We want to build our own flatbed digital cutting machine for sign and display printers. They print boards up to 1,600 × 2,500 mm, then cut them to outline and groove them at 45° for folding. Both cuts should happen in one job, with nobody changing a tool. An overhead loader brings sheets in at the rear, and the cut parts should leave at the front without anyone lifting them. Plan on 200 machines a year.

Working area is 2,500 × 1,600 mm. It should cut through 18 mm board, groove 12 mm board, and let 45 mm stock pass at up to 30 kg/m². I want 1.5 m/s, and cuts within 0.3 mm of the print. Hold the sheet with 0.2 bar of suction. A blade can be pushed up with 250 N and dragged sideways with 100 N, and a tool can weigh 2 kg. People walk around it while it runs, so from full speed it has to stop before anything solid reaches them.

The machine gets 4.0 × 2.7 m of floor, counting everything that moves; the screen's stand and the loader's frame may stand outside that. Keep the lot under 1,800 kg. Customers have 380 V three-phase with neutral at 40 A, for 11 kW of installed motors, and air at 0.6 MPa. Their tables are 850 mm high. A 55 inch screen (VESA 400 × 400) goes above the bed. The loader's track is 80 × 160 mm, its underside 2,080 mm above the floor, on posts 3,426 mm apart, and it must carry on into the next bay. We're a welding, sheet metal and machining shop: no foundry, and no moulds for this run.

---

## What the brief comes down to

Three things decide the layout: 2.5 m of cut on a 4 m floor, parts that leave by themselves, and a fast gantry among people. The loads are small (250 N up, 100 N sideways), so stiffness and moving mass matter more than strength.

| Choice | Taken | Alternative, at the brief's limits |
|---|---|---|
| Long axis | gantry over a fixed bed | A moving table sweeps 2 × 2.5 = 5 m; the floor is 4 m |
| Sheet transport | air-permeable felt belt | Grippers pull the sheet but leave cut parts behind |
| Gantry drive | rack and pinion | A 32 × 32 ball screw turns at 2,800 rpm for 1.5 m/s; over 2.8 m it whirls near 540 |
| Driven sides | both | One side: 4,370 N × 1.02 m of yaw puts about 19.5 kN on each guide block |
| Cross axis | linear motor | A belt that stretches 0.1 % at peak thrust lags 1 mm per metre |
| Two cuts | two steered tools, 132 mm apart | One station needs a tool change in every job |

The second tool costs 132 mm of cross travel: 1,740 mm leaves 1,608 mm that both tools reach.

## Bed and suction

The frame is welded from S235 tube, with 100 × 200 × 6 side beams on six legs. About 600 N of gantry midway between legs 1,450 mm apart bends a beam 0.01 mm (I = 18 × 10⁶ mm⁴). The left beam's hollow is also the vacuum manifold.

The deck has six zones, one behind the other, each the width of the bed and with its own valve, so bare zones can be shut. At 0.2 bar, a 4 mm skin resting on the rims of an empty 487 mm box would bend to about 220 MPa (0.02 × 487² / 8 over 4² / 6), past the sheet's yield of some 190 MPa. Each zone therefore has a 44 mm honeycomb core, bonded between a 2 mm tray and the skin.

Suction of 0.02 N/mm² at a friction of 0.3 holds 100 N of drag on 16,700 mm², a piece about 130 mm square. Smaller pieces need care in the cutting order.

Full stock plus belt is 139 kg. At a friction of 0.3 it needs 409 N to slide; the gearmotor gives 53 N m / 0.104 m = 510 N. The blower's valve can also reverse to blow and ease the belt. During a feed, air clamps behind the beam tie belt and sheet to the gantry.

## Gantry

Each side has a 20 mm rail with two blocks, a module 2 rack, a 1 kW servo and a 5:1 reducer. The rail and rack seats are milled after welding, because weld distortion would otherwise go straight into the axes. A 20 mm leg rises through a 30 mm slot in the covers.

The beam is our own 6063 extrusion, about 28 kg. With I ≈ 11 × 10⁶ mm⁴, 250 N at mid-span bends it 0.07 mm. A 120 × 120 × 4 steel tube of similar stiffness weighs about 33 kg and needs pads welded on and milled. The extrusion carries 1.5 mm of extra skin, into which both rail seats are cut in one set-up.

| Axis | Needs | Has |
|---|---|---|
| Gantry, heavier side | 74 kg stopped from 1.8 m/s in 55 mm: 2,180 N | 11.1 N m × 5 / 0.024 m, less 5.5 %: 2,185 N peak |
| Carriage | about 20 kg at the same 29.5 m/s²: 590 N | 660 N peak |
| Tool lift | 250 N | 0.32 N m × 2π / 5 mm × 0.9 = 362 N |
| Steering, 45° blade | 100 N × 8 mm (middle of a 12 mm board) = 0.8 N m | 0.32 N m × 3, less 4 %: 0.92 N m |
| Lift brake | about 75 N of weight | 0.38 N m × 2π / 5 mm = 477 N |

At 1.5 m/s the gantry motors turn at 2,984 rpm, just within their rated 3,000. The 1.8 m/s top speed takes 3,580 rpm and is for bursts.

The frame must not walk. Peak thrust of 4,370 N on the roughly 1,300 kg that stands on the machine's own feet asks for a friction of 0.34, which rubber feet on concrete give.

## Two tools

Each tool sits in a 40 mm bore in a steered sleeve, on two thin bearings with centres 63 mm apart. With 100 N at the 45° blade's tip, the lower bearing sees about 240 N; a 6809 bears some 5 kN at rest. That tip lies on the steering axis.

The through-cutting knife oscillates 2 mm at 200 Hz. Its rod and blade weigh about 62 g, so the crank reverses roughly 100 N. The eccentric therefore runs in a bearing on each side of the crank, not on the motor's shaft alone. A sprung foot rides on the sheet and strips it from the blade.

A camera on the head reads the print's marks. A light beam across the front of the bed finds each blade's height.

## Stopping among people

A wing at each end of the beam carries sliding caps, front and rear, with 90 mm of travel. Light beams run from wing to wing at 88 and 252 mm above the felt; pushing a cap in also breaks them. From 1.8 m/s the gantry runs 6 mm until the beams are lost, 18 mm in 10 ms of delay and 55 mm braking: 79 mm.

If the drives lose power at full speed, shock absorbers at the ends of the travel take the gantry's ½ × 133 × 1.8² = 215 J. With the head at one end, one side gets ½ × 74 × 1.8² = 120 J of the 130 J it can take, too close until the gantry is weighed. On its way there the gantry coasts and could hit someone: a brake that works without power isn't in the model yet and must be added.

## Pieces and processes

With 200 machines a year and no moulds, shapes come from stock, sheet and the mill.

| Family | Material | Process and what it asks |
|---|---|---|
| Frame, loader frame | S235 | sawn tube, laser-cut plate, welded; seats milled afterwards |
| Base panels, corner covers, cabinet | DC01 | laser, folded; panel holes 6.5 mm for M5, to take up weld error |
| Beam | 6063-T6 | extruded, seats milled |
| Legs, carriage, slides, holders | 6061-T6 | milled from plate or block |
| Gutter, beam and wing covers | 5052-H32 | laser, folded |
| Sleeve, eccentric | 42CrMo4 | turned from pre-hardened stock, seats ground |
| Blade rod | C45 | bright bar, running length induction hardened, ground |
| Tool barrels | 7075-T6 | turned, hard anodised |
| Tool covers, socket housing | PA12 | nylon powder, painted |
| Gliding disc, cap toes | acetal | turned; milled |

Guides, racks, motors, reducers, ball screws, valves, blower, chains and electrics are bought, apart from two small circuit boards of our own design.

## Cables and hoses

Sixteen lines run through a chain inside the right side cover; fifteen go on up a riser into a gutter behind the beam. Eleven continue through a second chain to the head. Each servo has one cable for power and encoder. Twisting the oscillating tool's lead would limit its steering, so a slip ring feeds it.

## Assembly and service

1. Weld the frame, mill its seats, level it; fit rails and racks.
2. Fit blower, valves, deck and cabinet.
3. Fit the rollers; splice the belt in place.
4. Fit legs, drives and beam, then the carriage. The magnets follow, so that the carriage is not fitted against their pull.
5. Add head, tools, wings, covers, loader frame and screen portal.

Zone valves come out from below. The 45° tool's shoe is wider than its bore, so it goes on from underneath and is drawn up by a long screw.

## Check against the brief

| Target | Verdict |
|---|---|
| 2,500 × 1,600 mm | met: 2,510 × 1,608 with either tool |
| Cut 18 mm; groove 12 mm | met: 21 and 15, tips 2 mm into the felt |
| Pass 45 mm stock | met: lowest part over the stock is at 52 |
| 30 kg/m² | to be tested: rated feed force suffices up to a friction of 0.37 |
| 1.5 m/s | met as travel speed: 1.8; cutting speed in each board to be tested |
| 0.3 mm to print | to be tested, once the errors of rack, guides, steering and camera are added up; the camera sits 63 mm behind the tools, so a full-length board's front marks must lie about that far in |
| 0.2 bar | to be tested with real leakage; the relief valve opens at 0.25 |
| 250 N, 100 N, 2 kg tools | lift, steering and bearings met, as worked above; 45° blade to be tested, since 250 N at its tip bends it to about 1,400 MPa (177 N × 24 mm / 3 mm³, still to be worked out with its bevel); oscillating blade to be tested, since 100 N of drag at its tip bends it to about 1,700 MPa at its root (100 N × 24 mm / 1.44 mm³) and 3,050 halfway down, where it is 2 mm wide (100 N × 12 mm / 0.39 mm³), near carbide's breaking strength and rising towards the tip; a wider blade must be worked out first; its drive met for short pushes: at mid-stroke 250 N × 1 mm = 0.25 N m tops the motor's peak of 0.24 for a tenth of a turn, under 0.01 J, and the running rod and blade bring 0.05 J along (½ × 0.062 kg × 1.26² m²/s²); the motor's heating under a lasting push to be tested |
| Stop before solid contact | missed, strictly: the light sliding caps touch first and let go at about 28 N; the wings behind them stop short by calculation, 79 of 90 mm; an arm lying flat from the bed's end, below the 88 mm beam, is not seen. Fixed light grids along both sides and across both ends of the bed must stop the gantry before anyone comes within its reach. Their distance has to be worked out from the stopping time, within the 4.0 × 2.7 m, and those at the ends must tell a sheet from an arm. The model that follows still lacks these grids and the brake for a power failure, and that holds up its release |
| 4.0 × 2.7 m | met: 3.60 × 2.38 |
| 1,800 kg | estimated 1,420; a count of pieces comes nearer 1,555; to be weighed |
| 11 kW, 40 A | met: 10.8 kW of motors, about 28 A on the worst phase at rated load |
| One job, parts out in front | met: both tools on one head; the belt ends level with the tables. Small parts crossing over to be tested |
| 850 mm, air, screen, track | met: felt at 850; regulator for 0.6 MPa; VESA 400 × 400 plate; 80 × 160 track at 2,080, posts 3,426 apart, caps drilled for the next span. The track's strength isn't shown: the buyer must give the loader's weight |
| No foundry or moulds | met; the beam does need an extrusion die |

Trade-offs that stay open:

- The gantry has no scale along the bed, so rack errors go into the cut; the error sum decides whether it needs one.
- At 1.5 m/s the knife advances 7.5 mm per stroke; thick board will need less speed, which the buyer has yet to be asked about.
- The knife's 8 mm cable bends at 58 mm in the second chain, only 7.3 diameters, and must be rated for that.
One I don't accept: the wings pass the portal's legs at 170 mm, enough for an arm but not for a body. Each leg stands 1,403 mm from the middle; 100 mm further in, the gap would be 70 mm, too close even for an arm. The side grids, kept within the 2.7 m, have room to pass inside the legs, and must stop the gantry before anyone reaches the gap. The bow sags under 1 mm with the screen (2,806 mm, I = 0.8 × 10⁶ mm⁴).

design.py (build123d, millimetres) builds the pieces and their assembly, and ends with product, the parts list, where each made piece names the folder of its shop programs. Its other words: bodies: what moves as one, the first standing still; joins: how the copies of a body hold; joints: a tree, each at 0 in the pose drawn; stops: copies that meet at the end of a range; loops: pins that close a linkage; couples: gears, screws, belts and cables; springs: their two ends; cables: drawn only; order: each copy with the way it comes from, and how far; show: about six seconds of the product at work; carries: the load of its use; yearly: how many are made in a year; spec: the ratings, loads, sizes and flows of such a product; drives: what moves each axis; tools: tool points with their payload. Part 1 of 6:

FILE: design.py
"""Flatbed digital cutter, 2500 x 1600, with felt conveyor, two steered tools, portal with screen, and feeding frame."""
import math
from collections import defaultdict
from contextlib import contextmanager
from functools import cache

from build123d import *


RIGHT, LEFT, BACK, FRONT, UP, DOWN = (Vector(v) for v in ((1, 0, 0), (-1, 0, 0), (0, 1, 0), (0, -1, 0), (0, 0, 1), (0, 0, -1)))
SIDES = (-1, 1)
CORNERS = [(sx, sy) for sy in SIDES for sx in SIDES]


def row(count, pitch, middle=0):
    return tuple(middle + pitch * (k - (count - 1) / 2) for k in range(count))


def pair(half, middle=0):
    return (middle - half, middle + half)


def grid(xs, ys, zs):
    xs, ys, zs = (v if isinstance(v, tuple) else (v,) for v in (xs, ys, zs))
    return [Vector(x, y, z) for x in xs for y in ys for z in zs]


def circle(d, count, z, start=45):
    turns = [math.radians(start + 360 * k / count) for k in range(count)]
    return [Vector(d / 2 * math.cos(t), d / 2 * math.sin(t), z) for t in turns]


def moved(points, way, by):
    return [p + way * by for p in points]


# ---------------------------------------------------------------- standard sizes
PITCH = {2.5: 0.45, 3: 0.5, 4: 0.7, 5: 0.8, 6: 1, 8: 1.25, 10: 1.5, 12: 1.75, 20: 2.5}
CORE = {2.5: 2.05, 3: 2.5, 4: 3.3, 5: 4.2, 6: 5, 8: 6.8, 10: 8.5, 12: 10.2, 20: 17.5}
CLEAR = {2.5: 2.9, 3: 3.4, 4: 4.5, 5: 5.5, 6: 6.6, 8: 9, 10: 11, 12: 13.5}
SINK = {3: 6.2, 4: 7.8, 5: 9.5, 6: 10.8, 8: 14.5}
CAP_HEAD = {2.5: (4.5, 2), 3: (5.5, 2.5), 4: (7, 3), 5: (8.5, 4), 6: (10, 5), 8: (13, 6), 10: (16, 8)}  # ISO 4762: across, key
BUTTON_HEAD = {3: (5.7, 1.65, 2), 4: (7.6, 2.2, 2.5), 5: (9.5, 2.75, 3), 6: (10.5, 3.3, 4), 8: (14, 4.4, 5)}  # ISO 7380: across, high, key
HEXAGON = {5: (8, 3.5, 4.7), 6: (10, 4, 5.2), 8: (13, 5.3, 6.8), 10: (16, 6.4, 8.4), 12: (18, 7.5, 10.8), 20: (30, 12.5, 18)}  # across flats, ISO 4017 head, ISO 4032 nut
RIVET_NUT = {5: (7, 12), 6: (9, 14), 8: (11, 16), 10: (13, 20)}  # hole, length as set
CLINCH_NUT = {3: (4.2, 6.3, 1.5), 4: (5.4, 7.9, 2)}  # hole, across, high
LEAD_IN, WASHER_T = 0.5, 2.5
NIP = 0.5  # outer rings stand out of their bore, so that the cover clamps them
# profile rails: width, height, screw, floor of its counterbore, hole pitch; blocks: width, length, height, gap, hole pattern, screw, depth
RAIL_20, BLOCK_20 = (20, 17.5, 5, 9, 60), (44, 77.5, 30, 4.6, (32, 36), 5, 6)  # HGR20, HGH20CA
RAIL_15, BLOCK_15 = (15, 15, 4, 9.7, 60), (34, 61.4, 28, 4.3, (26, 26), 4, 5)  # HGR15, HGH15CA
RAIL_12, BLOCK_12 = (12, 8, 3, 3.5, 25), (27, 45.4, 13, 3, (20, 20), 3, 3.5)  # MGN12H
# servos: flange, its thickness, length, pilot, bolt circle, screw, shaft, its length
SERVO_1000, SERVO_100, SERVO_BRAKED = (80, 8, 145, 70, 90, 6, 19, 35), (40, 5, 94, 30, 46, 4, 8, 25), (40, 5, 102, 30, 46, 4, 8, 25)

# ---------------------------------------------------------------- bed, from the floor
BED = 850  # top of the felt
FELT_HALF, FELT_T = 875, 4
ROLLER_Y, ROLLER_D, ROLLER_WALL, ROLLER_HALF = 1650, 200, 3, 878
ROLLER_Z = BED - FELT_T - ROLLER_D / 2
SHEET, SHEET_FRONT = (1220, 2440, 5), -1450

# welded frame; tubes as (wide, high, wall)
FRAME_END, FRAME_X, PLATE = 1500, 933, 12
SIDE_TUBE, LEG_TUBE, TIE_TUBE, BEARER_TUBE, SILL_TUBE = (100, 200, 6), (100, 100, 5), (100, 60, 4), (100, 60, 5), (40, 60, 3)
FRAME_IN, FRAME_OUT = pair(SIDE_TUBE[0] / 2, FRAME_X)
SIDE_Z = (643, 843)
LEG_YS, FOOT_Z = row(3, 1450), (60, 75)
TIE_Z = (120, 180)
TIE_MID = sum(TIE_Z) / 2
BEARER_YS, BEARER_TOP = (LEG_YS[0], *row(5, 500), LEG_YS[2]), 776
OUTRIGGER_YS = row(4, 800)
SKIN_X = 1148
SILL_X = SKIN_X - SILL_TUBE[0] / 2
BULKHEAD_Y = FRAME_END + PLATE / 2
COVER_T = 2
TOP = BED - 2  # top of the side strips and corner covers
BRACKET_X, LUG_Y, LUG_T, JACK_X = 900, 1590, 20, 922  # a ring spanner goes between jack screw and bracket
FLANGE_BOLTS = grid(0, ROLLER_Y, pair(49.5, ROLLER_Z))  # UCFL205
TRIM_XS = (BRACKET_X, 966)  # the two lines of screws along each side
GUIDE_YS, GUIDE_SET = (1522, 1544), 3
GUIDE_SLOT_YS = pair((GUIDE_YS[1] - GUIDE_YS[0]) / 2)
TAKE_UP = (-11, 24)  # of each roller: the belt may be 0.6 % short or 1.3 % long
TORQUE_BOLT, TORQUE_ARM_T = Vector(977, ROLLER_Y - 110, ROLLER_Z), 8  # on the torque lug's outer face
SKID = (42.4, 2.6)
CHEEK_ZS = (250, 700)

# X guides and racks
SEAT_STEP = 3  # the seats of rail and rack are milled on the welded frame; what is left between them is the rail's shoulder
PAD_X, PAD_Z, LEDGE_X, LEDGE_Z = FRAME_OUT + PLATE, (735, 825), FRAME_OUT + 30, (720, 735)
X_RAIL_Z, X_RAIL_L = 800, 2880
X_RAIL_YS = row(X_RAIL_L // 60, 60)
PAD_HALF = X_RAIL_L / 4  # pads and ledges are two lengths a side, each within the machine's travel
RACK_SIZE, RACK_PITCH_LINE, RACK_YS, RACK_HOLE_X = 24, 22, row(24, 120), PAD_X + 8  # module 2
PINION_D = 48
PINION_X = PAD_X + RACK_PITCH_LINE + PINION_D / 2
X_BUFFER, X_BUFFER_L, X_BUFFER_STROKE, OVERRUN = Vector(1010, 0, 705), 122, 25, 3  # the drive plate meets it just beyond each end of the range
X_HOME_X, X_HOME_Y, X_LIMIT_Y = 991, -1320, 1392  # the drive plate passes them at 2 mm

# side covers
SLOT_X, STRIP_IN, STRIP_T = (1020, 1050), 885, 5
STRIP_SCREWS = grid(TRIM_XS, (-1380, -950, -320, 320, 950, 1380), TOP)
GAUGE_X, GAUGE_Y, GAUGE_PITCH, GAUGE_WAY = 908, 1455, 30, Vector(993, 1490, TOP)
EDGE_X, EDGE_Z = (SLOT_X[1], 1090), (TOP - 30, TOP)
EDGE_ENDS = grid(pair(10, sum(EDGE_X) / 2), 0, sum(EDGE_Z) / 2)
STOP_PLATE_Y = 1240
PANEL_T, PANEL_L, PANEL_YS, PANEL_HOLES, PANEL_TOP_Z, PANEL_LOW_Z = 1.5, 998, row(3, 1000), row(3, 420), 836, TIE_MID
PANEL_ROW = tuple(y + k for y in PANEL_YS for k in PANEL_HOLES)
SKIN_LOW = 130
BATTEN, END_PANEL_ZS = (30, 16), row(3, 180, 410)
END_PANEL_X = FRAME_IN - BATTEN[0] / 2  # the end panels come out between the corner covers
STOP_BUTTON = Vector(1112, ROLLER_Y + ROLLER_D / 2 + COVER_T, 700)
RESET_BUTTON, CORNER_PORT = STOP_BUTTON + DOWN * 70, Vector(1016, STOP_BUTTON.Y, 620)  # the port: main switch in front, data socket behind

# vacuum
ZONE_YS, ZONE, DECK_Z, SKIN_T = row(6, 500), (1760, 499), (796, BED - FELT_T), 4
DECK_HOLE, DECK_PITCH = 4, 50
CORE_Z, DECK_EDGE = (DECK_Z[0] + COVER_T, DECK_Z[1] - SKIN_T), 6
JACK_XS, JACK_OFF = row(3, 650), 25
PIPE_Z, ELBOW_X, ZONE_PIPE, MAIN_PIPE = 730, -300, (50, 2.4), (75, 3.6)
ZONE_BEND, MAIN_BEND = 32, 45
HOSE_T, HOSE_LAP, ZONE_HOSE_L, MAIN_HOSE_L, EXHAUST_L = 3, 30, 100, 160, 520
VALVE_WAYS = [(Vector(FRAME_X, -1130, SIDE_Z[0]), DOWN), (Vector(FRAME_IN, -1130, 700), LEFT)]  # the valves' cables pass the belt inside the right side beam
VALVE_BOLTS, VALVE_PORT, VALVE_L = grid(0, pair(35), pair(35)), 44, 113
BLOWER_Y, BLOWER_FEET, PORT_Z = 700, grid(pair(150), pair(200), 0), 275
PORT_X, PORT_BOLTS = -450, grid(0, pair(124), pair(30))
EXHAUST_PORT, SILENCER_L, DUCT_HOLE = Vector(-100, 112, 0), 220, 85
MAIN_BOLTS = grid(pair(25), pair(56), 0)
TRAY_X, TRAY_Y, TRAY_T = (995, 1105), (-1280, 460), 3
X_CHAIN, X_CHAIN_X, X_CHAIN_FIXED, X_CHAIN_LOOP = (76, 36, 100), 1048, 240, -900  # wide, high, radius
CHAIN_END_T = 6

# cabinet
CABINET_X, CABINET_Y, CABINET_Z = 850, (-1498, -1290), (TIE_Z[1], 630)
CABINET_WALL = CABINET_Y[1] - COVER_T
CABINET_FEET = grid((-750, -350, 350, 750), LEG_YS[0], TIE_Z[1])
UNITS = {  # wide, deep, high; places along and up the back wall
    "Breaker": ((72, 75, 90), [(-790, 530)]), "Mains filter": ((70, 80, 180), [(-790, 350)]),
    "Contactor": ((45, 90, 85), [(-700, 530), (-640, 530)]), "Inverter": ((140, 170, 260), [(-500, 440)]),
    "Safety relay": ((45, 115, 100), [(-680, 370)]), "Power supply": ((60, 125, 130), [(-350, 490), (638, 490)]),
    "Controller": ((180, 45, 120), [(-190, 490)]), "Branch breaker": ((72, 75, 90), [(-50, 500)]), "Earth block": ((44, 45, 50), [(-350, 330)]),
    "Large drive": ((55, 170, 160), [(x, 480) for x in row(4, 80, 150)]), "Small drive": ((40, 150, 160), [(x, 480) for x in row(4, 65, 480)])}
IO_BOARD, IO_HOLES, IO_AT = (120, 80, 1.6), grid(pair(55), pair(35), 0), Vector(-190, CABINET_WALL, 320)
IO_PLUGS = row(8, 12)  # 24 V in, six zone valves, reversing valve
CABLE_PORTS, CABLE_PORT = grid((-600, 700), CABINET_WALL, 240), (200, 50)
FAN_AT, FAN_BOLTS = Vector(740, CABINET_WALL, 420), grid(pair(52.5), 0, pair(52.5))  # 120 mm fan
STAY_XS = pair(500)
AIR_SET = Vector(700, FRAME_END + PANEL_T, 420)
EARTH_STUDS = {"Cabinet-1": (Vector(-420, CABINET_WALL, 230), FRONT), "Front panel-1": (Vector(-300, -FRAME_END, 230), BACK), "Stringer-1": (Vector(-FRAME_X, -1100, TIE_Z[1]), UP),
               "Corner cover-1": (Vector(-950, -ROLLER_Y - ROLLER_D / 2, 300), BACK)}

# ---------------------------------------------------------------- gantry: y from the beam's face, z from the felt
BEAM_Y, X_RANGE = -670, (-615, 1895)  # at the front end the knives pass the gauge's beam by 7
BEAM_HALF, BEAM_DEEP, BEAM_Z, BEAM_SKIN = 1130, 110, (65, 200), 1.5  # the rails' seats are milled into the skin
Y_RAIL_ZS, Y_RAIL_L = (80, 170), 2240
Y_RAIL_XS = row(Y_RAIL_L // 60, 60)
TRACK_Z, TRACK, TRACK_XS = sum(Y_RAIL_ZS) / 2, (320, 8, 50), row(7, 320)
TRACK_HOLES = grid(row(5, 64), 0, pair(20))
BEAM_PORTS = grid(0, (59, 99), (BEAM_Z[0] + 11, BEAM_Z[1] - 11)) + grid(0, 5, pair(33, TRACK_Z))  # the front pair takes the buffer's blow
LEG_X, LEG_Y, LEG_HALF, LEG_LOW = (PAD_X + BLOCK_20[2], PAD_X + BLOCK_20[2] + 20), 66, 96, 718
LEG_MID = sum(LEG_X) / 2
LEG_CHAMFER = 8  # the carriage plate passes over the leg's upper corner
X_BLOCK_YS = pair(57)
SADDLE_Z, SADDLE_X = (BED + BEAM_Z[0] - PLATE, BED + BEAM_Z[0]), (1000, 1125)
SADDLE_DOWN, SADDLE_PINS, SADDLE_UP = row(3, 52), pair(26), grid((1068, 1110), (30, 80), BEAM_Z[0])
DRIVE_Z, DRIVE_BOLTS, DRIVE_HALF, DRIVE_END = (LEG_LOW - PLATE, LEG_LOW), (*pair(12, -70), *pair(12, 70)), LEG_HALF, 14
X_BUFFER_YS = tuple(BEAM_Y + LEG_Y + end + s * (DRIVE_HALF + OVERRUN + X_BUFFER_L) for s, end in zip(SIDES, X_RANGE))
GUARD_SCREWS, GUARD_TAB = grid(LEG_X[1], pair(49), 755), 4
REDUCER_L, REDUCER_CIRCLE, REDUCER_PILOT = 105, 70, 60
RISER, RISER_Z, RISER_ZS, SHOE_TOP = (20, 60, 2), (440, BED + 62), (760, 880), 470
RISER_Y = LEG_Y + LEG_HALF + RISER[1] / 2
GUTTER_T, GUTTER_BACK, GUTTER_SCREWS = 3, 270, grid(row(8, 260), 80, BEAM_Z[0])
HOOD_FRONT, HOOD_Z, HOOD_SCREWS = -20, (220, 282), grid(row(8, 300), GUTTER_BACK, 258)
BEAM_EARTHS = grid((1070, 1090), 80, BEAM_Z[1])
HOOD_POSTS, HOOD_POST_L = grid(pair(1115), 30, BEAM_Z[1]), HOOD_Z[1] - COVER_T - BEAM_Z[1]
Y_CHAIN, Y_CHAIN_Y, Y_CHAIN_FIXED, Y_CHAIN_LOOP = (70, 26, 54), 215, 40, -650
CLAMP_Y, BELT_CLAMP_XS, SHEET_CLAMP_XS, CYLINDER_BOLTS = 142, pair(845), pair(300), grid(pair(14), pair(14), 0)  # SDA 25
AIR_VALVE = Vector(600, CLAMP_Y, BEAM_Z[0])
Y_HOME, SENSOR_HUBS = Vector(985, 30, BEAM_Z[1]), grid((470, 712), CLAMP_Y, BEAM_Z[0])  # the encoder head passes the sensor at 2 mm

# wings: y from the wing's middle
WING_Y, WING_HALF, WING_T, WING_OUT, WING_Z, SKIRT_LOW = 52, 447, 5, 1186, (62, 283), 8
WING_IN = BEAM_HALF + WING_T
RIB_Y, RIB_T, RIB_ZS = 132, 16, (100, 230)
STRIKE, STRIKE_Z, STRIKE_RAIL_Y, STRIKE_RAIL_L, STRIKE_BLOCK_Y = 90, 170, 262, 145, 312
STRIKE_NOSE, CAP_IN, CAP_TAIL, CAP_Z = WING_HALF + STRIKE, WING_IN + 4, WING_HALF - 15, (62, 277)
ARM_SCREWS, ARM_TAIL = grid(CAP_IN, (472, 492), STRIKE_Z), RIB_Y + RIB_T / 2 + STRIKE
SPRING_Z, SPRING_YS = STRIKE_Z + 28, (ARM_TAIL + 8, ARM_TAIL + 93)
CATCH, MAGNET_L, KEEPER = Vector(WING_IN + 11, ARM_TAIL + 28, 2 * STRIKE_Z - SPRING_Z), 4.5, (20, 16)
EYE, LOW_EYE = Vector(CAP_IN, 485, 252), Vector(CAP_IN, 430, 88)  # the low beam looks through the wing plate
EYE_SCREWS, TOE_SCREWS = grid(CAP_IN, EYE.Y, (222, 236)), grid(CAP_IN, (465, 490), 72)
LOW_EYE_SCREWS = [LOW_EYE + EYE - s for s in EYE_SCREWS]
STUD_Y, STUD_ZS = 438, pair(40, STRIKE_Z)
WING_PORT, RIB_WAY_X = Vector(0, 235, 255), WING_IN + 25  # for cables
Y_BUFFER, REFLEX = Vector(0, -34, TRACK_Z), Vector(0, -34, 85)

# ---------------------------------------------------------------- head: x from between the tools
HEAD_X, Y_RANGE, STATIONS = -328, (-540, 1200), pair(66)
CARRIAGE_X, CARRIAGE_Y, CARRIAGE_Z = (-113, 222), (-BLOCK_15[2] - PLATE, -BLOCK_15[2]), (53, 229)
Y_BLOCK_XS = (-75, 179)
FORCER_X, FORCER_SCREWS = (-58, 172), grid((-38, 26, 90, 154), 0, pair(12, TRACK_Z))
READER_SCREWS, CARRIAGE_EARTH = grid((100, 120), 0, 209), Vector(STATIONS[0], CARRIAGE_Y[1], 212)
BRIDGE_Z, BRIDGE_HALF = BEAM_Z[0] + Y_CHAIN[1] + 2 * Y_CHAIN[2] + CHAIN_END_T, 30
BRIDGE_SCREWS = grid(pair(24), sum(CARRIAGE_Y) / 2, BRIDGE_Z)
FACE = CARRIAGE_Y[0]
CAMERA_TUBE, CAMERA_Z, CAMERA_ZS, CAMERA_SCREWS = (30, 90, 3), (58, 237), (125, 185), (72, 102)
CAMERA_FRONT, CAMERA_WAY = FACE - CAMERA_TUBE[1], Vector(0, FACE, BRIDGE_Z + 7.5)
POINTER_SCREWS = grid(-CAMERA_TUBE[0] / 2, -75, (70, 90))
SOCKET_HALF, SOCKET_TOP, SOCKET_ZS, SOCKET_FRONT = 18, 338, row(4, 24, 287), -134
HEAD_BOARD, HEAD_HOLES, HEAD_BOARD_AT = (62, 84, 1.6), grid(pair(27), pair(38), 0), Vector(-10, -79, 288)
HEAD_PLUGS = {"power": (14, -26), "knife": (-10, -26), "signals": (11, 6), "pointer": (6, 20),
              **{f"sensor {k}": (u, 30) for k, u in enumerate(row(4, 11), 1)}}
TOP_SOCKET = Vector(6, -100, SOCKET_TOP)

# tool module, drawn at the left tool's height
DROPS, LIFT_RANGES = (0, -58), ((-49, 14), (-39, 72))  # at the low end each tip stands 2 in the felt
MODULE_HALF, MODULE_Y, MODULE_Z = 44, FACE - PLATE, (53, 368)
MODULE_SCREWS = grid(pair(13), FACE, (80, 212))
Z_RAIL_XS, Z_RAIL_L, Z_BLOCK_ZS = pair(30), 220, (174, 230)
Z_RAIL_MID = MODULE_Z[0] + Z_RAIL_L / 2
SCREW_Y, SLIDE_Y, SLIDE_Z, SLIDE_NECK = -68, (MODULE_Y - BLOCK_12[2] - 20, MODULE_Y - BLOCK_12[2]), (126, 268), 241
NUT_SCREWS = grid(pair(13.9), pair(8), 0)  # ball nut, bolt circle 32
THRUST_Z, THRUST_T = 306, 4
LIFT_HEAD_Z, LIFT_HEAD_HALF, LIFT_HEAD_FRONT = (THRUST_Z + NIP, MODULE_Z[1]), 30, -88
LIFT_HEAD_SCREWS, THRUST_SCREWS = grid(pair(23), MODULE_Y, (326, 346)), grid(pair(17), SCREW_Y, THRUST_Z)
LIFT_SPRING_Y, LIFT_SPRING_ZS = -76, (255, 360)
Z_HOME = Vector(28.5, MODULE_Y, 288)  # the slide passes the sensor at 1.5 mm
Z_STOPS = [Vector(0, MODULE_Y, SLIDE_NECK + drop + low - 0.5 - CAP_HEAD[6][0] / 2) for drop, (low, _) in zip(DROPS, LIFT_RANGES)]  # each slide lands on its screw before its blade is through the felt
HOOD_HALF, TOOL_COVER_Y, TOOL_COVER_Z, TOOL_COVER_T = 47.5, (-135.5, FACE + 2.5), (237, 475), 2.5
TOOL_COVER_SCREWS = grid(0, FACE, (296, 360))
TOOL_Y, HOLDER_TOP, HOLDER_H, HOLDER_HALF = -177, 202, 76, 35

# holder and tools: from the tool's axis at the top of its upper bearing
HOLDER_BACK = SLIDE_Y[0] - TOOL_Y
EAR_SCREWS = grid(pair(39), HOLDER_BACK, (-66, -8))
SLEEVE_BEARING, BEARING_ZS = (45, 58, 7), (-70, -7)  # 6809
RING_SCREWS = circle(67, 4, 0)
STEER_Y, MOTOR_BRIDGE_H = 67, 27
MOTOR_BRIDGE_SCREWS = grid(pair(25), pair(14, STEER_Y), 0)
STAY_ROD, STAY_ROD_L, INDEX_Z = Vector(-25, 35, 0), 190, -38
BELT_Z, BIG_TEETH, SMALL_TEETH = (6, 15), 36, 12  # HTD 5M
BIG_D, SMALL_D = (round(5 * n / math.pi - 1.14, 2) for n in (BIG_TEETH, SMALL_TEETH))
PULLEY_Z, SLEEVE_TOP, SEAT_D, SLEEVE_THREAD = (4.5, 16.5), 37, 40, (45, 1.5)
BARREL_R, KEY_Z, KEY_DEEP = 19.98, 28, 6.6  # the pin stays inside the ring nut's thread; off its notch it holds the nut clear of the sleeve
CRANK_Z, THROW, CON_ROD_L = 118, 1, 40
WRIST_Z = CRANK_Z - math.sqrt(CON_ROD_L ** 2 - THROW ** 2)
MOTOR_FLAT, OSC_SCREWS, OSC_SHAFT = -17, grid(pair(11.5), 0, pair(11.5)), 5
FRONT_BEARING, BIG_END, TAIL_BEARING, TAIL_Y = (10, 19, 5), (8, 16, 5), (5, 13, 4), 12  # 6800, 688, 695
NOSE_Z, NOSE_SCREWS, HOUSING_Z = -32, grid(0, pair(14.5), 0), (44, 139)
GUIDE_FLANGE, GUIDE_END, GUIDE_FLOOR, ROD_FLATS = NOSE_Z - 5, -75, -70, 6
GLIDE, GLIDE_LOW, GLIDE_PINS, GLIDE_BORE = 25, -109, grid(pair(14.5), 0, 0), 58  # the foot's travel and its sole
CUP_Z = (GLIDE_LOW + 4, GUIDE_FLANGE - GLIDE)
V_END, SHOE_LOW, V_DEPTH, DRAW_SEAT = -115, -138, 17, 70
SHOE_PINS = [Vector(13, -6, V_END), Vector(0, 13, V_END)]  # the shoe goes on one way only
V_BLADE = Plane((V_DEPTH, 0, SHOE_LOW), x_dir=(1, 0, 1), z_dir=(1, 0, -1))  # the blade's tip lies on the steering axis
# turned pieces, as (radius, height)
SLEEVE = [(20.5, -76), (24.5, -76), (24.5, -70), (22.5, -70), (22.5, 36), (21.5, SLEEVE_TOP), (20.3, SLEEVE_TOP), (20, 36.7), (20, -75.5)]
INNER_SPACER = [(22.55, -63), (24.5, -63), (24.5, -7), (22.55, -7)]
OUTER_SPACER = [(27, -63), (28.95, -63), (28.95, -7), (27, -7)]
PULLEY = [(23, 0), (24.7, 0), (24.7, PULLEY_Z[0]), (BIG_D / 2, PULLEY_Z[0]), (BIG_D / 2, PULLEY_Z[1]), (22.52, PULLEY_Z[1]), (22.52, 0.48)]
RING_NUT = [(22.5, 27.5), (30, 27.5), (31, 28.5), (31, 41), (29, 43), (19.25, 43), (19.25, 40), (22.8, 40), (22.8, 37), (22.5, 37)]
COLLAR = [(BARREL_R, SLEEVE_TOP), (21.4, SLEEVE_TOP), (21.4, 40), (19, 40)]
V_BARREL = [(4.5, V_END), (BARREL_R - 1, V_END), (BARREL_R, V_END + 1), *COLLAR, (19, 53), (16, 56), (9, 56), (9, 77), (8, 78), (6.75, 78), (6.75, DRAW_SEAT), (4.5, DRAW_SEAT)]
OSC_BARREL = [(8, NOSE_Z), (BARREL_R - 1, NOSE_Z), (BARREL_R, NOSE_Z + 1), *COLLAR, (19, HOUSING_Z[0]), (14.98, HOUSING_Z[0]), (14.98, 57.5), (14.48, 58),
              (6, 58), (6, 46), (5.25, 46), (5.25, NOSE_Z + 6), (8, NOSE_Z + 6)]
HOUSING = [(15.5, HOUSING_Z[0]), (22, HOUSING_Z[0]), (22.5, 44.5), (22.5, 138), (21.5, HOUSING_Z[1]), (0, HOUSING_Z[1]), (0, 131), (TAIL_Y, 131), (TAIL_Y, 59), (15, 59), (15, 44.5)]
KNIFE_GUIDE = [(0, GUIDE_END), (8, GUIDE_END), (9, GUIDE_END + 1), (9, GUIDE_FLANGE), (19.5, GUIDE_FLANGE), (19.5, NOSE_Z), (7.98, NOSE_Z), (7.98, NOSE_Z + 4.5), (7.48, NOSE_Z + 5),
               (6.2, NOSE_Z + 5), (6.2, GUIDE_FLOOR + 13), (6, GUIDE_FLOOR + 12), (6, GUIDE_FLOOR), (0, GUIDE_FLOOR)]
GLIDING_CUP = [(18, CUP_Z[0]), (19.75, CUP_Z[0]), (19.75, CUP_Z[1] - 0.5), (19.25, CUP_Z[1]), (9.05, CUP_Z[1]), (9.05, CUP_Z[1] - 12), (18, CUP_Z[1] - 12)]
GLIDING_DISC = [(6.5, GLIDE_LOW), (18.25, GLIDE_LOW), (19.75, GLIDE_LOW + 1.5), (19.75, CUP_Z[0]), (18.04, CUP_Z[0]), (18.04, CUP_Z[0] + 2.5), (17.54, CUP_Z[0] + 3), (6.5, CUP_Z[0] + 3)]
SIGHT_GROOVE = (4, 3.5)  # wide, deep: along the cut, across the disc's sole; the gauge's beam finds the blade's tip through it
BLADE_ROD_Z, ROD_D, FORK, SHANK, BLADE_SCREW_Z = (-82, 83), 8, 4.1, 3, -79
V_TIP, KNIFE_TIP = (-V_DEPTH * math.sqrt(2), 0), (-1.9, GLIDE_LOW + 2)
IDLE_JOURNAL = [(0, 855), (14, 855), (14.9, 855.9), (14.9, 875), (17.5, 875), (17.5, 885), (12.49, 885), (12.49, 944), (11.5, 945), (0, 945)]
DRIVE_JOURNAL = [*IDLE_JOURNAL[:7], (12.49, 1079), (11.5, 1080), (0, 1080)]
KEY_X, GEARBOX_X = (1000, 1060), (985, 1077)

# ---------------------------------------------------------------- portal, screen and feeding frame
PORTAL_X, PORTAL_Y, PORTAL_TUBE, PORTAL_BEND, PORTAL_TOP, PORTAL_SEAM, BASE_T = 1403, 230, (88.9, 3.2), 76, 2068, 1900, 10
SPIGOT, SPIGOT_Z, SPIGOT_ZS = (82, 5), (PORTAL_SEAM - 150, PORTAL_SEAM + 50), (PORTAL_SEAM - 120, PORTAL_SEAM - 40)
PORTAL_BOLTS, PORTAL_INLET, FOOT_HALF = grid(SILL_X, pair(30), TIE_Z[0]), 70, 300  # portal and feeding frame stand on their own feet at 10 degrees
SCREEN, SCREEN_Z, VESA, VESA_T = (1240, 55, 715), 2086, grid(pair(200), 0, pair(200)), 5  # VESA 400 x 400
VESA_Y = PORTAL_Y - PORTAL_TUBE[0] / 2 - VESA_T
FEEDER_X, FEEDER_Y, POST_HALF, POST_TUBE, POST_TOP, BAR_TUBE, BRACE_TUBE = 187, 1900, 1713, (80, 80, 3), 2070, (60, 60, 3), (40, 40, 3)
BAR_ZS, BRACE = (TIE_MID, 1645), 300
BAR_FLANGE, BAR_BOLTS, STUB_L = (80, 200), grid(0, pair(22), pair(70)), 70
OVERHEAD, TRACK_END_L = (80, 160), 90
CAP_BOLTS = [Vector(x, 20 * (-1) ** k) for k, x in enumerate(row(4, 50, 130))]


# ================================================================ features
CUT = Mode.SUBTRACT
HERE = Location()


def aim(at, way):
    return Plane(at, z_dir=way).location


def block(xs, ys, zs, mode=Mode.ADD):
    with Locations(Pos(*(sum(v) / 2 for v in (xs, ys, zs)))):
        Box(*(abs(b - a) for a, b in (xs, ys, zs)), mode=mode)


def pegs(points, way, d, length, mode=Mode.ADD):
    with Locations(*[aim(p, way) for p in points]):
        Cylinder(d / 2, length, align=(Align.CENTER, Align.CENTER, Align.MIN), mode=mode)


def peg(at, way, d, length, mode=Mode.ADD):
    pegs([Vector(at)], way, d, length, mode)


def holes(points, way, d, depth):
    pegs(points, way, d, depth, CUT)


def hole(at, way, d, depth):
    holes([Vector(at)], way, d, depth)


def tapped(points, way, size, depth):
    """Blind threads, their core holes three pitches deeper."""
    holes(points, way, CORE[size], depth + round(3 * PITCH[size], 1))
    holes(points, way, size, depth)


def sunk(points, way, size, through, sink):
    """Clearance holes, counterbored for cap screws."""
    holes(points, way, CLEAR[size], through)
    holes(points, way, SINK[size], sink)


def lead_in(points, way, d, by=LEAD_IN):
    with Locations(*[aim(p, way) for p in points]):
        Cone(d / 2 + by, d / 2, by, align=(Align.CENTER, Align.CENTER, Align.MIN), mode=CUT)


def outline(corners):
    """A face inside corners (u, v) or (u, v, radius)."""
    spots, ends = [Vector(c[0], c[1]) for c in corners], []
    for k, (c, at) in enumerate(zip(corners, spots)):
        if len(c) < 3 or not c[2]:
            ends.append((at, None, at))
            continue
        a, b = (spots[k - 1] - at).normalized(), (spots[(k + 1) % len(spots)] - at).normalized()
        half = math.acos(a.dot(b)) / 2
        ends.append((at + a * (c[2] / math.tan(half)), at + (a + b).normalized() * (c[2] / math.sin(half) - c[2]), at + b * (c[2] / math.tan(half))))
    edges = []
    for (start, middle, end), (following, *_) in zip(ends, ends[1:] + ends[:1]):
        if middle is not None:
            edges.append(Edge.make_three_point_arc(start, middle, end))
        if (following - end).length > 1e-6:
            edges.append(Edge.make_line(end, following))
    return Face(Wire(edges))


def oblong(us, vs, r=0):
    return [(us[0], vs[0], r), (us[1], vs[0], r), (us[1], vs[1], r), (us[0], vs[1], r)]


def mirrored(half):
    """An outline from its half on +u."""
    return [*half, *[(-c[0], *c[1:]) for c in reversed(half)]]


def sketch_plane(axis, at):
    """Across x a sketch reads (y, z), across y (x, z), across z (x, y)."""
    return {"x": Plane.YZ.offset(at), "y": Plane.XZ.offset(-at), "z": Plane.XY.offset(at)}[axis]


def prisms(axis, span, outlines, mode=Mode.ADD):
    faces = [sketch_plane(axis, span[0]) * (o if isinstance(o, Face) else outline(o)) for o in outlines]
    extrude(faces, span[1] - span[0], dir={"x": RIGHT, "y": BACK, "z": UP}[axis], mode=mode)


def prism(axis, span, corners, mode=Mode.ADD):
    prisms(axis, span, [corners], mode)


def box_tube(axis, span, tube, u=0, v=0):
    w, h, wall = tube
    prism(axis, span, oblong(pair(w / 2, u), pair(h / 2, v), 2 * wall))
    prism(axis, span, oblong(pair(w / 2 - wall, u), pair(h / 2 - wall, v), wall), CUT)


def pipe(at, way, tube, length):
    peg(at, way, tube[0], length)
    hole(at, way, tube[0] - 2 * tube[1], length)


def turned(profile, mode=Mode.ADD):
    revolve(Plane.XZ * outline(profile), Axis.Z, mode=mode)


def folded(path, t, r):
    """The section of a sheet whose metal lies left of the path; r inside the bends, unless a corner has its own."""
    spots = [Vector(c[0], c[1]) for c in path]
    lefts = [UP.cross(b - a).normalized() for a, b in zip(spots, spots[1:])]
    near, far = [], []
    for k, (c, at) in enumerate(zip(path, spots)):
        a, b = lefts[max(k - 1, 0)], lefts[min(k, len(lefts) - 1)]
        inner, turn, off = c[2] if len(c) > 2 else r, a.cross(b).Z, at + (a + b) * (t / (1 + a.dot(b)))
        bent = abs(turn) > 1e-9
        near.append((at.X, at.Y, bent * (inner + t * (turn > 0))))
        far.append((off.X, off.Y, bent * (inner + t * (turn < 0))))
    return near + far[::-1]


def hexagon(flats, u=0, v=0):
    return [(u + p.X, v + p.Y) for p in circle(flats / math.cos(math.pi / 6), 6, 0, 0)]


def octagon(half, cut, u=0, v=0):
    return [(u + a, v + b) for a, b in mirrored([(half - cut, -half), (half, cut - half), (half, half - cut), (half - cut, half)])]


def tray(xs, ys, z, high, t):
    """A floor with four walls folded up from it, open at the corners."""
    keep = 2 * t + 1
    prism("x", (xs[0] + keep, xs[1] - keep), folded([(ys[0], z + high), (ys[0], z), (ys[1], z), (ys[1], z + high)], t, t))
    prism("y", (ys[0] + keep, ys[1] - keep), folded([(xs[0], z + high), (xs[0], z), (xs[1], z), (xs[1], z + high)], t, t))


def bend_of(tube, radius):
    """A quarter bend: in along +x at (-radius, 0, 0), out along +z at (0, 0, radius)."""
    ring = Face(Wire.make_circle(tube[0] / 2), [Wire.make_circle(tube[0] / 2 - tube[1])])
    revolve(Plane((-radius, 0, 0), z_dir=RIGHT) * ring, Axis((-radius, 0, radius), FRONT), 90)


def block_holes(guide_block, across, along):
    """The screw pattern of guide blocks at these places: (across, along) the rail."""
    wide, long = guide_block[4]
    return tuple(a for c in across for a in pair(wide / 2, c)), tuple(a for c in along for a in pair(long / 2, c))


# ================================================================ the list of pieces
PIECES = {}
STEEL, SHEET_STEEL, ALLOY, SHEET_ALLOY, PROFILE = "mild steel S235", "steel DC01", "aluminium 6061-T6", "aluminium 5052-H32", "aluminium 6063-T6"
FRAME_GREY, TRIM_GREY, WHITE, PALE, BLACK, BRIGHT = "#2b2d33 paint", "#44464f paint", "#e4e6e8 paint", "#c3cdc3 paint", "#1b1b1e plastic", "aluminium"


def listed(entry):
    def note(make):
        name = make.__name__[5:].replace("_", " ").capitalize()
        PIECES[name] = {"folder": make.__name__[5:], **entry} if "bought" not in entry else entry
        return cache(make)
    return note


def made(material, finish, **more):
    return listed({"material": material, "finish": finish, **more})


def bought(name, grams, finish, threads=(), **more):
    return listed({"bought": name, "grams": grams, "finish": finish, **({"threads": list(threads)} if threads else {}), **more})


def threads(points, way, d, length, pitch=None, male=False):
    return [{"male": male, "d": d, "pitch": pitch or PITCH[d], "from": list(p), "to": list(p + way * length)} for p in points]


def stud(at, way, d, length, pitch=None):
    return threads([Vector(at)], way, d, length, pitch, True)


def nut_thread(at, way, d, length, pitch=None):
    return threads([Vector(at)], way, d, length, pitch)


# ================================================================ standard parts
STANDARDS = {"Screw": "ISO4762", "Button screw": "ISO7380", "Set screw": "ISO4026", "Bolt": "ISO4017", "Nut": "ISO4032", "Thin nut": "ISO4035", "Dowel": "ISO2338",
             "Rod": "ROD", "Tapping screw": "TAPPING", "Clinch nut": "CLINCH", "Washer": "ISO7089"}


@cache
def make_screw(d, length):
    across, key = CAP_HEAD[d]
    with BuildPart() as p:
        turned([(0, -length), (d / 2, -length), (d / 2, 0), (across / 2, 0), (across / 2, d), (0, d)])
        prism("z", (0.45 * d, d), hexagon(key), CUT)
    return p.part


@cache
def make_button_screw(d, length):
    across, high, key = BUTTON_HEAD[d]
    with BuildPart() as p:
        turned([(0, -length), (d / 2, -length), (d / 2, 0), (across / 2, 0), (across / 2, 0.3 * high), (0.65 * key, high), (0, high)])
        prism("z", (0.4 * high, high), hexagon(key), CUT)
    return p.part


@cache
def make_set_screw(d, length):
    with BuildPart() as p:
        turned([(0, -length), (0.38 * d, -length), (d / 2, 0.12 * d - length), (d / 2, 0), (0, 0)])
        prism("z", (-0.4 * length, 0), hexagon(d / 2), CUT)
    return p.part


@cache
def make_bolt(d, length):
    with BuildPart() as p:
        prism("z", (0, HEXAGON[d][1]), hexagon(HEXAGON[d][0]))
        peg((0, 0, 0), DOWN, d, length)
    return p.part


@cache
def make_nut(d):
    with BuildPart() as p:
        prism("z", (0, HEXAGON[d][2]), hexagon(HEXAGON[d][0]))
        hole((0, 0, 0), UP, d, HEXAGON[d][2])
    return p.part


@cache
def make_thin_nut(d, pitch):
    with BuildPart() as p:
        prism("z", (0, d / 2), hexagon(HEXAGON[d][0]))
        hole((0, 0, 0), UP, d, d / 2)
    return p.part


@cache
def make_clinch_nut(d):
    shank, across, high = CLINCH_NUT[d]
    with BuildPart() as p:
        turned([(d / 2, -0.9), (shank / 2, -0.9), (shank / 2, 0), (across / 2, 0), (across / 2, high), (d / 2, high)])
    return p.part


@cache
def make_rivet_nut(d):
    """Flush with the wall at z = 0; the bulge behind the wall is left out."""
    across, length = RIVET_NUT[d]
    with BuildPart() as p:
        pipe((0, 0, 0), DOWN, (across, (across - d) / 2), length)
    return p.part


@cache
def make_washer(d):
    with BuildPart() as p:
        turned(oblong((d / 2 + 0.5, d), (0, WASHER_T)))
    return p.part


@cache
def make_dowel(d, length):
    with BuildPart() as p:
        turned([(0, 0), (0.4 * d, 0), (d / 2, 0.1 * d), (d / 2, length - 0.1 * d), (0.4 * d, length), (0, length)])
    return p.part


@cache
def make_rod(d, length):
    with BuildPart() as p:
        peg((0, 0, 0), DOWN, d, length)
    return p.part


@cache
def make_tapping_screw(d, length):
    with BuildPart() as p:
        turned([(0, -length), (0.3, -length), (d / 2, 2.3 - length), (d / 2, 0), (2.75, 0), (2.75, 1.4), (1.8, 2.4), (0, 2.4)])
    return p.part


def rail_ys(rail, length):
    return row(round(length / rail[4]), rail[4])


def guide_rail(rail, ys, length):
    """Along y on z = 0, with a ball groove in each flank."""
    w, h, size, floor, _ = rail
    with BuildPart() as p:
        prism("y", pair(length / 2), mirrored([(w / 2, 0), (w / 2, 0.4 * h), (0.42 * w, 0.55 * h), (w / 2, 0.7 * h), (w / 2, h)]))
        holes(grid(0, ys, h), DOWN, CLEAR[size], h)
        holes(grid(0, ys, h), DOWN, CAP_HEAD[size][0] + 0.5, h - floor)
    return p.part


def block_threads(guide_block):
    return threads(grid(*block_holes(guide_block, (0,), (0,)), guide_block[2]), DOWN, *guide_block[5:])


def guide_block(rail, size):
    w, length, h, gap, _, screw, depth = size
    flank = rail[0] / 2 + 0.05
    with BuildPart() as p:
        block(pair(w / 2), pair(0.36 * length), (gap, h))
        block(pair(w / 2 - 0.5), pair(length / 2), (gap, h - 1))  # end caps with wipers
        prism("y", pair(length / 2), mirrored([(flank, 0), (flank, 0.4 * rail[1]), (0.42 * rail[0] + 0.05, 0.55 * rail[1]), (flank, 0.7 * rail[1]), (flank, rail[1] + 0.05)]), CUT)
        holes(grid(*block_holes(size, (0,), (0,)), h), DOWN, screw, depth)
    return p.part


def servo_case(servo):
    """The flange's face on z = 0, the shaft along +z, the socket on +x."""
    flange, thick, length, pilot, bolts, screw, shaft, _ = servo
    with BuildPart() as p:
        prism("z", (-thick, 0), octagon(flange / 2, flange / 25))
        prism("z", (-length, -thick), octagon(flange / 2, 0.35 * flange))
        peg((0, 0, 0), UP, pilot - 0.04, 2.5)
        block((flange / 2, flange / 2 + 9), pair(5.5), pair(8, 36 - length))  # one keyed socket for power and encoder
        holes(circle(bolts, 4, 0), DOWN, CLEAR[screw], thick)
        hole((0, 0, -length / 2), UP, shaft + 0.1, length)
    return p.part


def servo_shaft(servo):
    length, shaft, out = servo[2], servo[6], servo[7]
    with BuildPart() as p:
        turned([(0, 0.1 - length / 2), (shaft / 2, 0.1 - length / 2), (shaft / 2, out - 0.5), (shaft / 2 - 0.5, out), (0, out)])
    return p.part


def inner_ring(bore, over, width):
    with BuildPart() as p:
        turned(oblong((bore / 2, over / 2), (0, width)))
    return p.part


def outer_ring(under, land, over, width):
    with BuildPart() as p:
        turned([(under / 2, 0.3), (land / 2, 0.3), (land / 2, 0), (over / 2, 0), (over / 2, width), (land / 2, width), (land / 2, width - 0.3), (under / 2, width - 0.3)])
    return p.part


def spring_tube(outer, wire, length):
    with BuildPart() as p:
        pipe((0, 0, 0), UP, (outer, wire), length)
    return p.part


# ================================================================ welded frame
def side_beam():
    box_tube("y", pair(FRAME_END), SIDE_TUBE, FRAME_X, sum(SIDE_Z) / 2)
    holes(moved(STRIP_SCREWS, DOWN, STRIP_T), DOWN, 5, SIDE_TUBE[2])


@made(STEEL, FRAME_GREY)
def make_side_beam():
    with BuildPart() as p:
        side_beam()
        for at, out in VALVE_WAYS:
            hole(at, -out, 20, SIDE_TUBE[2])
    return p.part


@made(STEEL, FRAME_GREY)
def make_manifold_beam():
    """The left side beam, drawn as a right one: its hollow joins the six zone valves to the blower and the relief valve. Its screws are set in thread sealant."""
    wall, mains = SIDE_TUBE[2], grid(FRAME_X, pair(BLOWER_Y), SIDE_Z[0])
    ports = grid(FRAME_IN, ZONE_YS, PIPE_Z)
    with BuildPart() as p:
        side_beam()
        holes(ports, RIGHT, VALVE_PORT, wall)
        holes([port + b for port in ports for b in VALVE_BOLTS], RIGHT, 6, wall)
        holes(mains, UP, 68, wall)
        holes([main + b for main in mains for b in MAIN_BOLTS], UP, 6, wall)
    return p.part


@made(STEEL, FRAME_GREY)
def make_leg():
    with BuildPart() as p:
        box_tube("z", (FOOT_Z[1], SIDE_Z[0]), LEG_TUBE)
    return p.part


@made(STEEL, FRAME_GREY)
def make_panel_batten():
    with BuildPart() as p:
        block(pair(BATTEN[0] / 2), pair(BATTEN[1] / 2), (END_PANEL_ZS[0] - 20, END_PANEL_ZS[-1] + 20))
        holes(grid(0, -BATTEN[1] / 2, END_PANEL_ZS), BACK, 5, BATTEN[1])
    return p.part


@made(STEEL, FRAME_GREY)
def make_foot_plate():
    with BuildPart() as p:
        prism("z", FOOT_Z, oblong(pair(LEG_TUBE[0] / 2), pair(LEG_TUBE[1] / 2), 10))
        hole((0, 0, FOOT_Z[0]), UP, 20, FOOT_Z[1] - FOOT_Z[0])
    return p.part


@bought("levelling foot M20 x 100, rubber-shod pad 100", 750, "zinc steel", stud((0, 0, 26), UP, 20, 100))
def make_levelling_foot():
    with BuildPart() as p:
        turned([(0, 0), (50, 0), (50, 8), (16, 20), (16, 26), (10, 26), (10, 126), (0, 126)])
    return p.part


@made(STEEL, FRAME_GREY)
def make_stringer():
    with BuildPart() as p:
        box_tube("y", pair((LEG_YS[2] - LEG_TUBE[1]) / 2), TIE_TUBE, 0, TIE_MID)
        hole((0, 0, TIE_Z[0]), UP, 6.6, TIE_TUBE[2])  # vent
    return p.part


@made(STEEL, FRAME_GREY)
def make_cross_tie():
    wall = TIE_TUBE[2]
    with BuildPart() as p:
        box_tube("x", pair(FRAME_IN), TIE_TUBE, 0, TIE_MID)
        holes([Vector(f.X, 0, f.Z) for f in CABINET_FEET], DOWN, RIVET_NUT[6][0], wall)
        holes(grid(pair(BLOWER_FEET[-1].X), 0, TIE_Z[1]), DOWN, RIVET_NUT[10][0], wall)
        holes(grid(STAY_XS, pair(20), TIE_Z[1]), DOWN, RIVET_NUT[8][0], wall)
    return p.part


@made(STEEL, FRAME_GREY)
def make_deck_bearer():
    with BuildPart() as p:
        box_tube("x", pair(FRAME_IN), BEARER_TUBE, 0, BEARER_TOP - BEARER_TUBE[1] / 2)
        holes(grid(JACK_XS, pair(JACK_OFF), BEARER_TOP), DOWN, 10, BEARER_TUBE[2])
    return p.part


@made(STEEL, FRAME_GREY)
def make_belt_skid():
    """It carries the middle of the belt's lower run."""
    with BuildPart() as p:
        pipe((-FRAME_IN, 0, 0), RIGHT, SKID, 2 * FRAME_IN)
        hole((0, 0, -SKID[0] / 2), UP, 6.6, 2 * SKID[1])  # vent
    return p.part


@made(STEEL, FRAME_GREY)
def make_outrigger():
    with BuildPart() as p:
        box_tube("x", (FRAME_OUT, SKIN_X - SILL_TUBE[0]), TIE_TUBE, 0, TIE_MID)
        hole((X_CHAIN_X, 0, TIE_Z[1]), DOWN, RIVET_NUT[5][0], TIE_TUBE[2])
    return p.part


@made(STEEL, FRAME_GREY)
def make_sill():
    with BuildPart() as p:
        box_tube("y", pair(FRAME_END), SILL_TUBE, SILL_X, TIE_MID)
        holes(grid(SKIN_X, PANEL_ROW, PANEL_LOW_Z), LEFT, RIVET_NUT[5][0], SILL_TUBE[2])
        holes([b + BACK * y for y in pair(PORTAL_Y) for b in PORTAL_BOLTS], UP, RIVET_NUT[6][0], SILL_TUBE[2])
    return p.part


PAD_SHOULDER = (LEDGE_Z[1] + RACK_SIZE + 6, X_RAIL_Z - RAIL_20[0] / 2)


def half_of(ys):
    """The places that fall on the rear length, from its middle."""
    return tuple(y - PAD_HALF for y in ys if y > 0)


@made(STEEL, FRAME_GREY)
def make_rail_pad():
    with BuildPart() as p:
        block((FRAME_OUT, PAD_X), pair(PAD_HALF), PAD_Z)
        block((PAD_X, PAD_X + SEAT_STEP), pair(PAD_HALF), PAD_SHOULDER)
        holes(grid(PAD_X, half_of(X_RAIL_YS), X_RAIL_Z), LEFT, 5, PLATE)
    return p.part


@made(STEEL, FRAME_GREY)
def make_rack_ledge():
    thick = LEDGE_Z[1] - LEDGE_Z[0]
    with BuildPart() as p:
        block((FRAME_OUT, LEDGE_X), pair(PAD_HALF), LEDGE_Z)
        sunk(grid(RACK_HOLE_X, half_of(RACK_YS), LEDGE_Z[0]), UP, 6, thick, 6.5)  # the rack's screws are driven from below, clear of the rail
        holes(grid(X_HOME_X, (*pair(8, X_HOME_Y + PAD_HALF), *half_of((*pair(8, -X_HOME_Y), *pair(8, X_LIMIT_Y)))), LEDGE_Z[0]), UP, 3, thick)
    return p.part


@made(STEEL, FRAME_GREY)
def make_stop_lug():
    with BuildPart() as p:
        block((FRAME_OUT, FRAME_OUT + 47), pair(LUG_T / 2), (LEDGE_Z[0] - 35, LEDGE_Z[0]))
        hole(X_BUFFER + FRONT * (LUG_T / 2), BACK, 20, LUG_T)  # M20 x 1.5
    return p.part


@made(STEEL, FRAME_GREY)
def make_bulkhead():
    span, top, step = pair(PLATE / 2), TOP - COVER_T, FRAME_X - 10
    with BuildPart() as p:
        prism("y", span, [(step, 100), (SKIN_X, 100), (SKIN_X, top), (FRAME_IN, top), (FRAME_IN, SIDE_Z[0] - 6), (step, SIDE_Z[0] - 6, 6)])
        prism("y", span, oblong((1000, 1110), (230, 640), 30), CUT)  # cable way
        holes(moved(EDGE_ENDS, FRONT, PLATE / 2), BACK, CLEAR[6], PLATE)
        hole(X_BUFFER + FRONT * (PLATE / 2), BACK, 20, PLATE)  # M20 x 1.5
        tapped(grid(SKIN_X, 0, CHEEK_ZS), LEFT, 5, 12)
    return p.part


def take_up_slot(bolt, wide):
    return oblong((bolt.Y + TAKE_UP[0] - wide / 2, bolt.Y + TAKE_UP[1] + wide / 2), pair(wide / 2, bolt.Z), wide / 2)


@made(STEEL, FRAME_GREY)
def make_torque_lug():
    """The gearmotor's arm goes with the roller along its slot."""
    span = (TORQUE_BOLT.X - PLATE, TORQUE_BOLT.X)
    with BuildPart() as p:
        prism("x", span, oblong((FRAME_END + PLATE, LUG_Y - LUG_T / 2 - 2), pair(20, ROLLER_Z)))
        prism("x", span, take_up_slot(TORQUE_BOLT, CLEAR[8]), CUT)
    return p.part

@made(STEEL, FRAME_GREY)
def make_roller_bracket():
    span, top, end = pair(PLATE / 2), TOP - COVER_T, ROLLER_Y + 55
    with BuildPart() as p:
        prism("x", span, [(FRAME_END + PLATE, 660), (end, 660, 30), (end, ROLLER_Z + 70, 10), (ROLLER_Y - 10, top, 10), (FRAME_END + PLATE, top)])
        prism("x", span, oblong((ROLLER_Y - 28, end + 30), pair(18, ROLLER_Z), 18), CUT)
        prisms("x", span, [take_up_slot(b, 14) for b in FLANGE_BOLTS], CUT)  # take-up slots
        tapped(grid(0, LUG_Y, top), DOWN, 5, 12)
        tapped(grid(0, GUIDE_YS, top), DOWN, 4, 10)
    return p.part


@made(STEEL, FRAME_GREY)
def make_jack_lug():
    top = TOP - COVER_T
    with BuildPart() as p:
        block((BRACKET_X + PLATE / 2, BRACKET_X + PLATE / 2 + 70), pair(LUG_T / 2), (ROLLER_Z - 20, top))
        hole((JACK_X, -LUG_T / 2, ROLLER_Z), BACK, 10, LUG_T)
        tapped(grid(TRIM_XS[1], 0, top), DOWN, 5, 12)
    return p.part


# ================================================================ X guides and racks
X_GUIDE, RACK_SET = "linear guide HGR20 x 2880 with two sealed, preloaded HGH20CA blocks", "rack and pinion set, module 2, 24 x 24 x 2880, 24 teeth, nitrided"


@bought(X_GUIDE, 6360, "steel")
def make_x_rail():
    return guide_rail(RAIL_20, X_RAIL_YS, X_RAIL_L)


@bought(X_GUIDE, 300, "steel", block_threads(BLOCK_20))
def make_x_block():
    return guide_block(RAIL_20, BLOCK_20)


@bought(RACK_SET, 11500, "blackened steel", threads(grid(RACK_HOLE_X, RACK_YS, LEDGE_Z[1]), UP, 6, 14))
def make_rack():
    """Rack and pinion are drawn to their pitch faces, without teeth."""
    with BuildPart() as p:
        block((PAD_X, PAD_X + RACK_PITCH_LINE - 0.1), pair(X_RAIL_L / 2), (LEDGE_Z[1], LEDGE_Z[1] + RACK_SIZE))
        holes(grid(RACK_HOLE_X, RACK_YS, LEDGE_Z[1]), UP, 6, 14)
    return p.part


ABSORBER, ABSORBER_END = "hydraulic shock absorber M20 x 1.5, stroke 25, 130 J, with return spring", X_BUFFER_L - X_BUFFER_STROKE - 8


@bought(ABSORBER, 190, "blackened steel", stud((0, 0, -13), UP, 20, ABSORBER_END + 13, 1.5))
def make_x_buffer():
    """Each takes up to 120 J of the gantry's 215 J, with 5.6 kN."""
    with BuildPart() as p:
        peg((0, 0, -13), UP, 20, ABSORBER_END + 13)
        hole((0, 0, ABSORBER_END), DOWN, 6.1, 15)
        hole((0, 0, ABSORBER_END - 15), DOWN, 14.1, X_BUFFER_STROKE + 10)
    return p.part


@bought(ABSORBER, 25, "steel")
def make_x_buffer_plunger():
    piston, button = ABSORBER_END - 15, X_BUFFER_L - 8
    with BuildPart() as p:
        turned([(0, piston - 8), (7, piston - 8), (7, piston), (3, piston), (3, button), (8.5, button), (8.5, X_BUFFER_L, 1), (0, X_BUFFER_L)])
    return p.part


@bought("shock absorber's lock nut M20 x 1.5, 24 across", 11, "blackened steel", nut_thread((0, 0, 0), DOWN, 20, 7, 1.5))
def make_x_buffer_nut():
    with BuildPart() as p:
        prism("z", (-7, 0), hexagon(24))
        hole((0, 0, 0), DOWN, 20, 7)
    return p.part


@bought("inductive sensor, flat, 4 mm on any metal, 24 V PNP", 12, "#e0a010 plastic")
def make_home_sensor():
    with BuildPart() as p:
        prism("z", (0, 7), oblong(pair(6), pair(13), 1))
        holes(grid(0, pair(8), 0), UP, CLEAR[3], 7)
    return p.part


# ================================================================ vacuum deck and blower
@bought("levelling pad M10 x 35, plate 40", 55, "zinc steel", stud((0, 0, -5), DOWN, 10, 35))
def make_deck_jack():
    with BuildPart() as p:
        turned([(0, -40), (5, -40), (5, -5), (20, -5), (20, 0), (0, 0)])
    return p.part


@made(SHEET_ALLOY, BRIGHT)
def make_deck_tray():
    with BuildPart() as p:
        prism("z", (DECK_Z[0], CORE_Z[0]), oblong(pair(ZONE[0] / 2), pair(ZONE[1] / 2), 4))
        hole((ELBOW_X, 0, DECK_Z[0]), UP, ZONE_PIPE[0], COVER_T)
    return p.part


@made(PROFILE, BRIGHT)
def make_long_deck_edge():
    """Four bars, bonded to tray and skin and to each other, shut a zone all round."""
    with BuildPart() as p:
        block(pair(ZONE[0] / 2), pair(DECK_EDGE / 2), CORE_Z)
    return p.part


@made(PROFILE, BRIGHT)
def make_short_deck_edge():
    with BuildPart() as p:
        block(pair(DECK_EDGE / 2), pair(ZONE[1] / 2 - DECK_EDGE), CORE_Z)
    return p.part


@bought("aluminium honeycomb core, slotted for air, 1730 x 480 x 44", 2900, BRIGHT)
def make_honeycomb():
    flats, span = 78, CORE_Z
    step = flats * math.cos(math.pi / 6)
    cells = [(x, y + (k % 2 - 0.5) * flats / 2) for k, x in enumerate(row(25, step)) for y in row(5, flats)]
    with BuildPart() as p:
        prism("z", span, Face(outline(oblong(pair(865), pair(240))).outer_wire(), [outline(hexagon(flats - 1.5, *c)).outer_wire() for c in cells]))
        prisms("x", pair(865), [oblong(pair(12, y), (span[0], span[0] + 20)) for y in row(5, flats)], CUT)
        prism("y", pair(240), oblong(pair(40, ELBOW_X), (span[0], span[0] + 20)), CUT)
    return p.part


@made(SHEET_ALLOY, BRIGHT)
def make_deck_skin():
    spots = grid(row(33, DECK_PITCH), row(10, DECK_PITCH - 4), 0)
    with BuildPart() as p:
        edge = outline(oblong(pair(ZONE[0] / 2), pair(ZONE[1] / 2), 4)).outer_wire()
        prism("z", (DECK_Z[1] - SKIN_T, DECK_Z[1]), Face(edge, [Wire.make_circle(DECK_HOLE / 2, Plane(s)) for s in spots]))
    return p.part


@bought("solenoid vacuum valve DN40, flange with O-ring, hose spigot 50, 24 V 8 W", 1100, BRIGHT)
def make_zone_valve():
    with BuildPart() as p:
        prism("x", (0, 10), oblong(pair(45), pair(45), 8))
        peg((0, 0, 0), RIGHT, 68, VALVE_L - HOSE_LAP)
        peg((0, 0, 0), RIGHT, ZONE_PIPE[0], VALVE_L)
        peg((50, 0, 0), BACK, 44, 95)  # coil
        hole((0, 0, 0), RIGHT, VALVE_PORT, VALVE_L)
        holes(VALVE_BOLTS, RIGHT, CLEAR[6], 10)
    return p.part


def hose(bore, length):
    with BuildPart() as p:
        pipe((0, 0, 0), UP, (bore + 2 * HOSE_T, HOSE_T + 0.2), length)  # it is stretched over its spigots
    return p.part


def hose_clip(bore):
    over = bore / 2 + HOSE_T
    with BuildPart() as p:
        pipe((0, 0, -6), UP, (2 * over + 1.6, 0.8), 12)
        block((over + 0.4, over + 10), pair(11), pair(6))  # the worm's housing
    return p.part


@bought("wire-reinforced suction hose 50 x 100", 60, "black rubber", material="rubber")
def make_zone_hose():
    """With the take-up slack, the belt's lower run hangs clear and a valve comes out from below."""
    return hose(ZONE_PIPE[0], ZONE_HOSE_L)


@bought("worm-drive hose clip 40 to 60, band 12", 22, "zinc steel", material="stainless steel 304")
def make_zone_clip():
    return hose_clip(ZONE_PIPE[0])


@bought("wire-reinforced suction hose 75 x 160, to 120 C", 140, "black rubber", material="rubber")
def make_main_hose():
    """It lets the blower float on its mounts."""
    return hose(MAIN_PIPE[0], MAIN_HOSE_L)
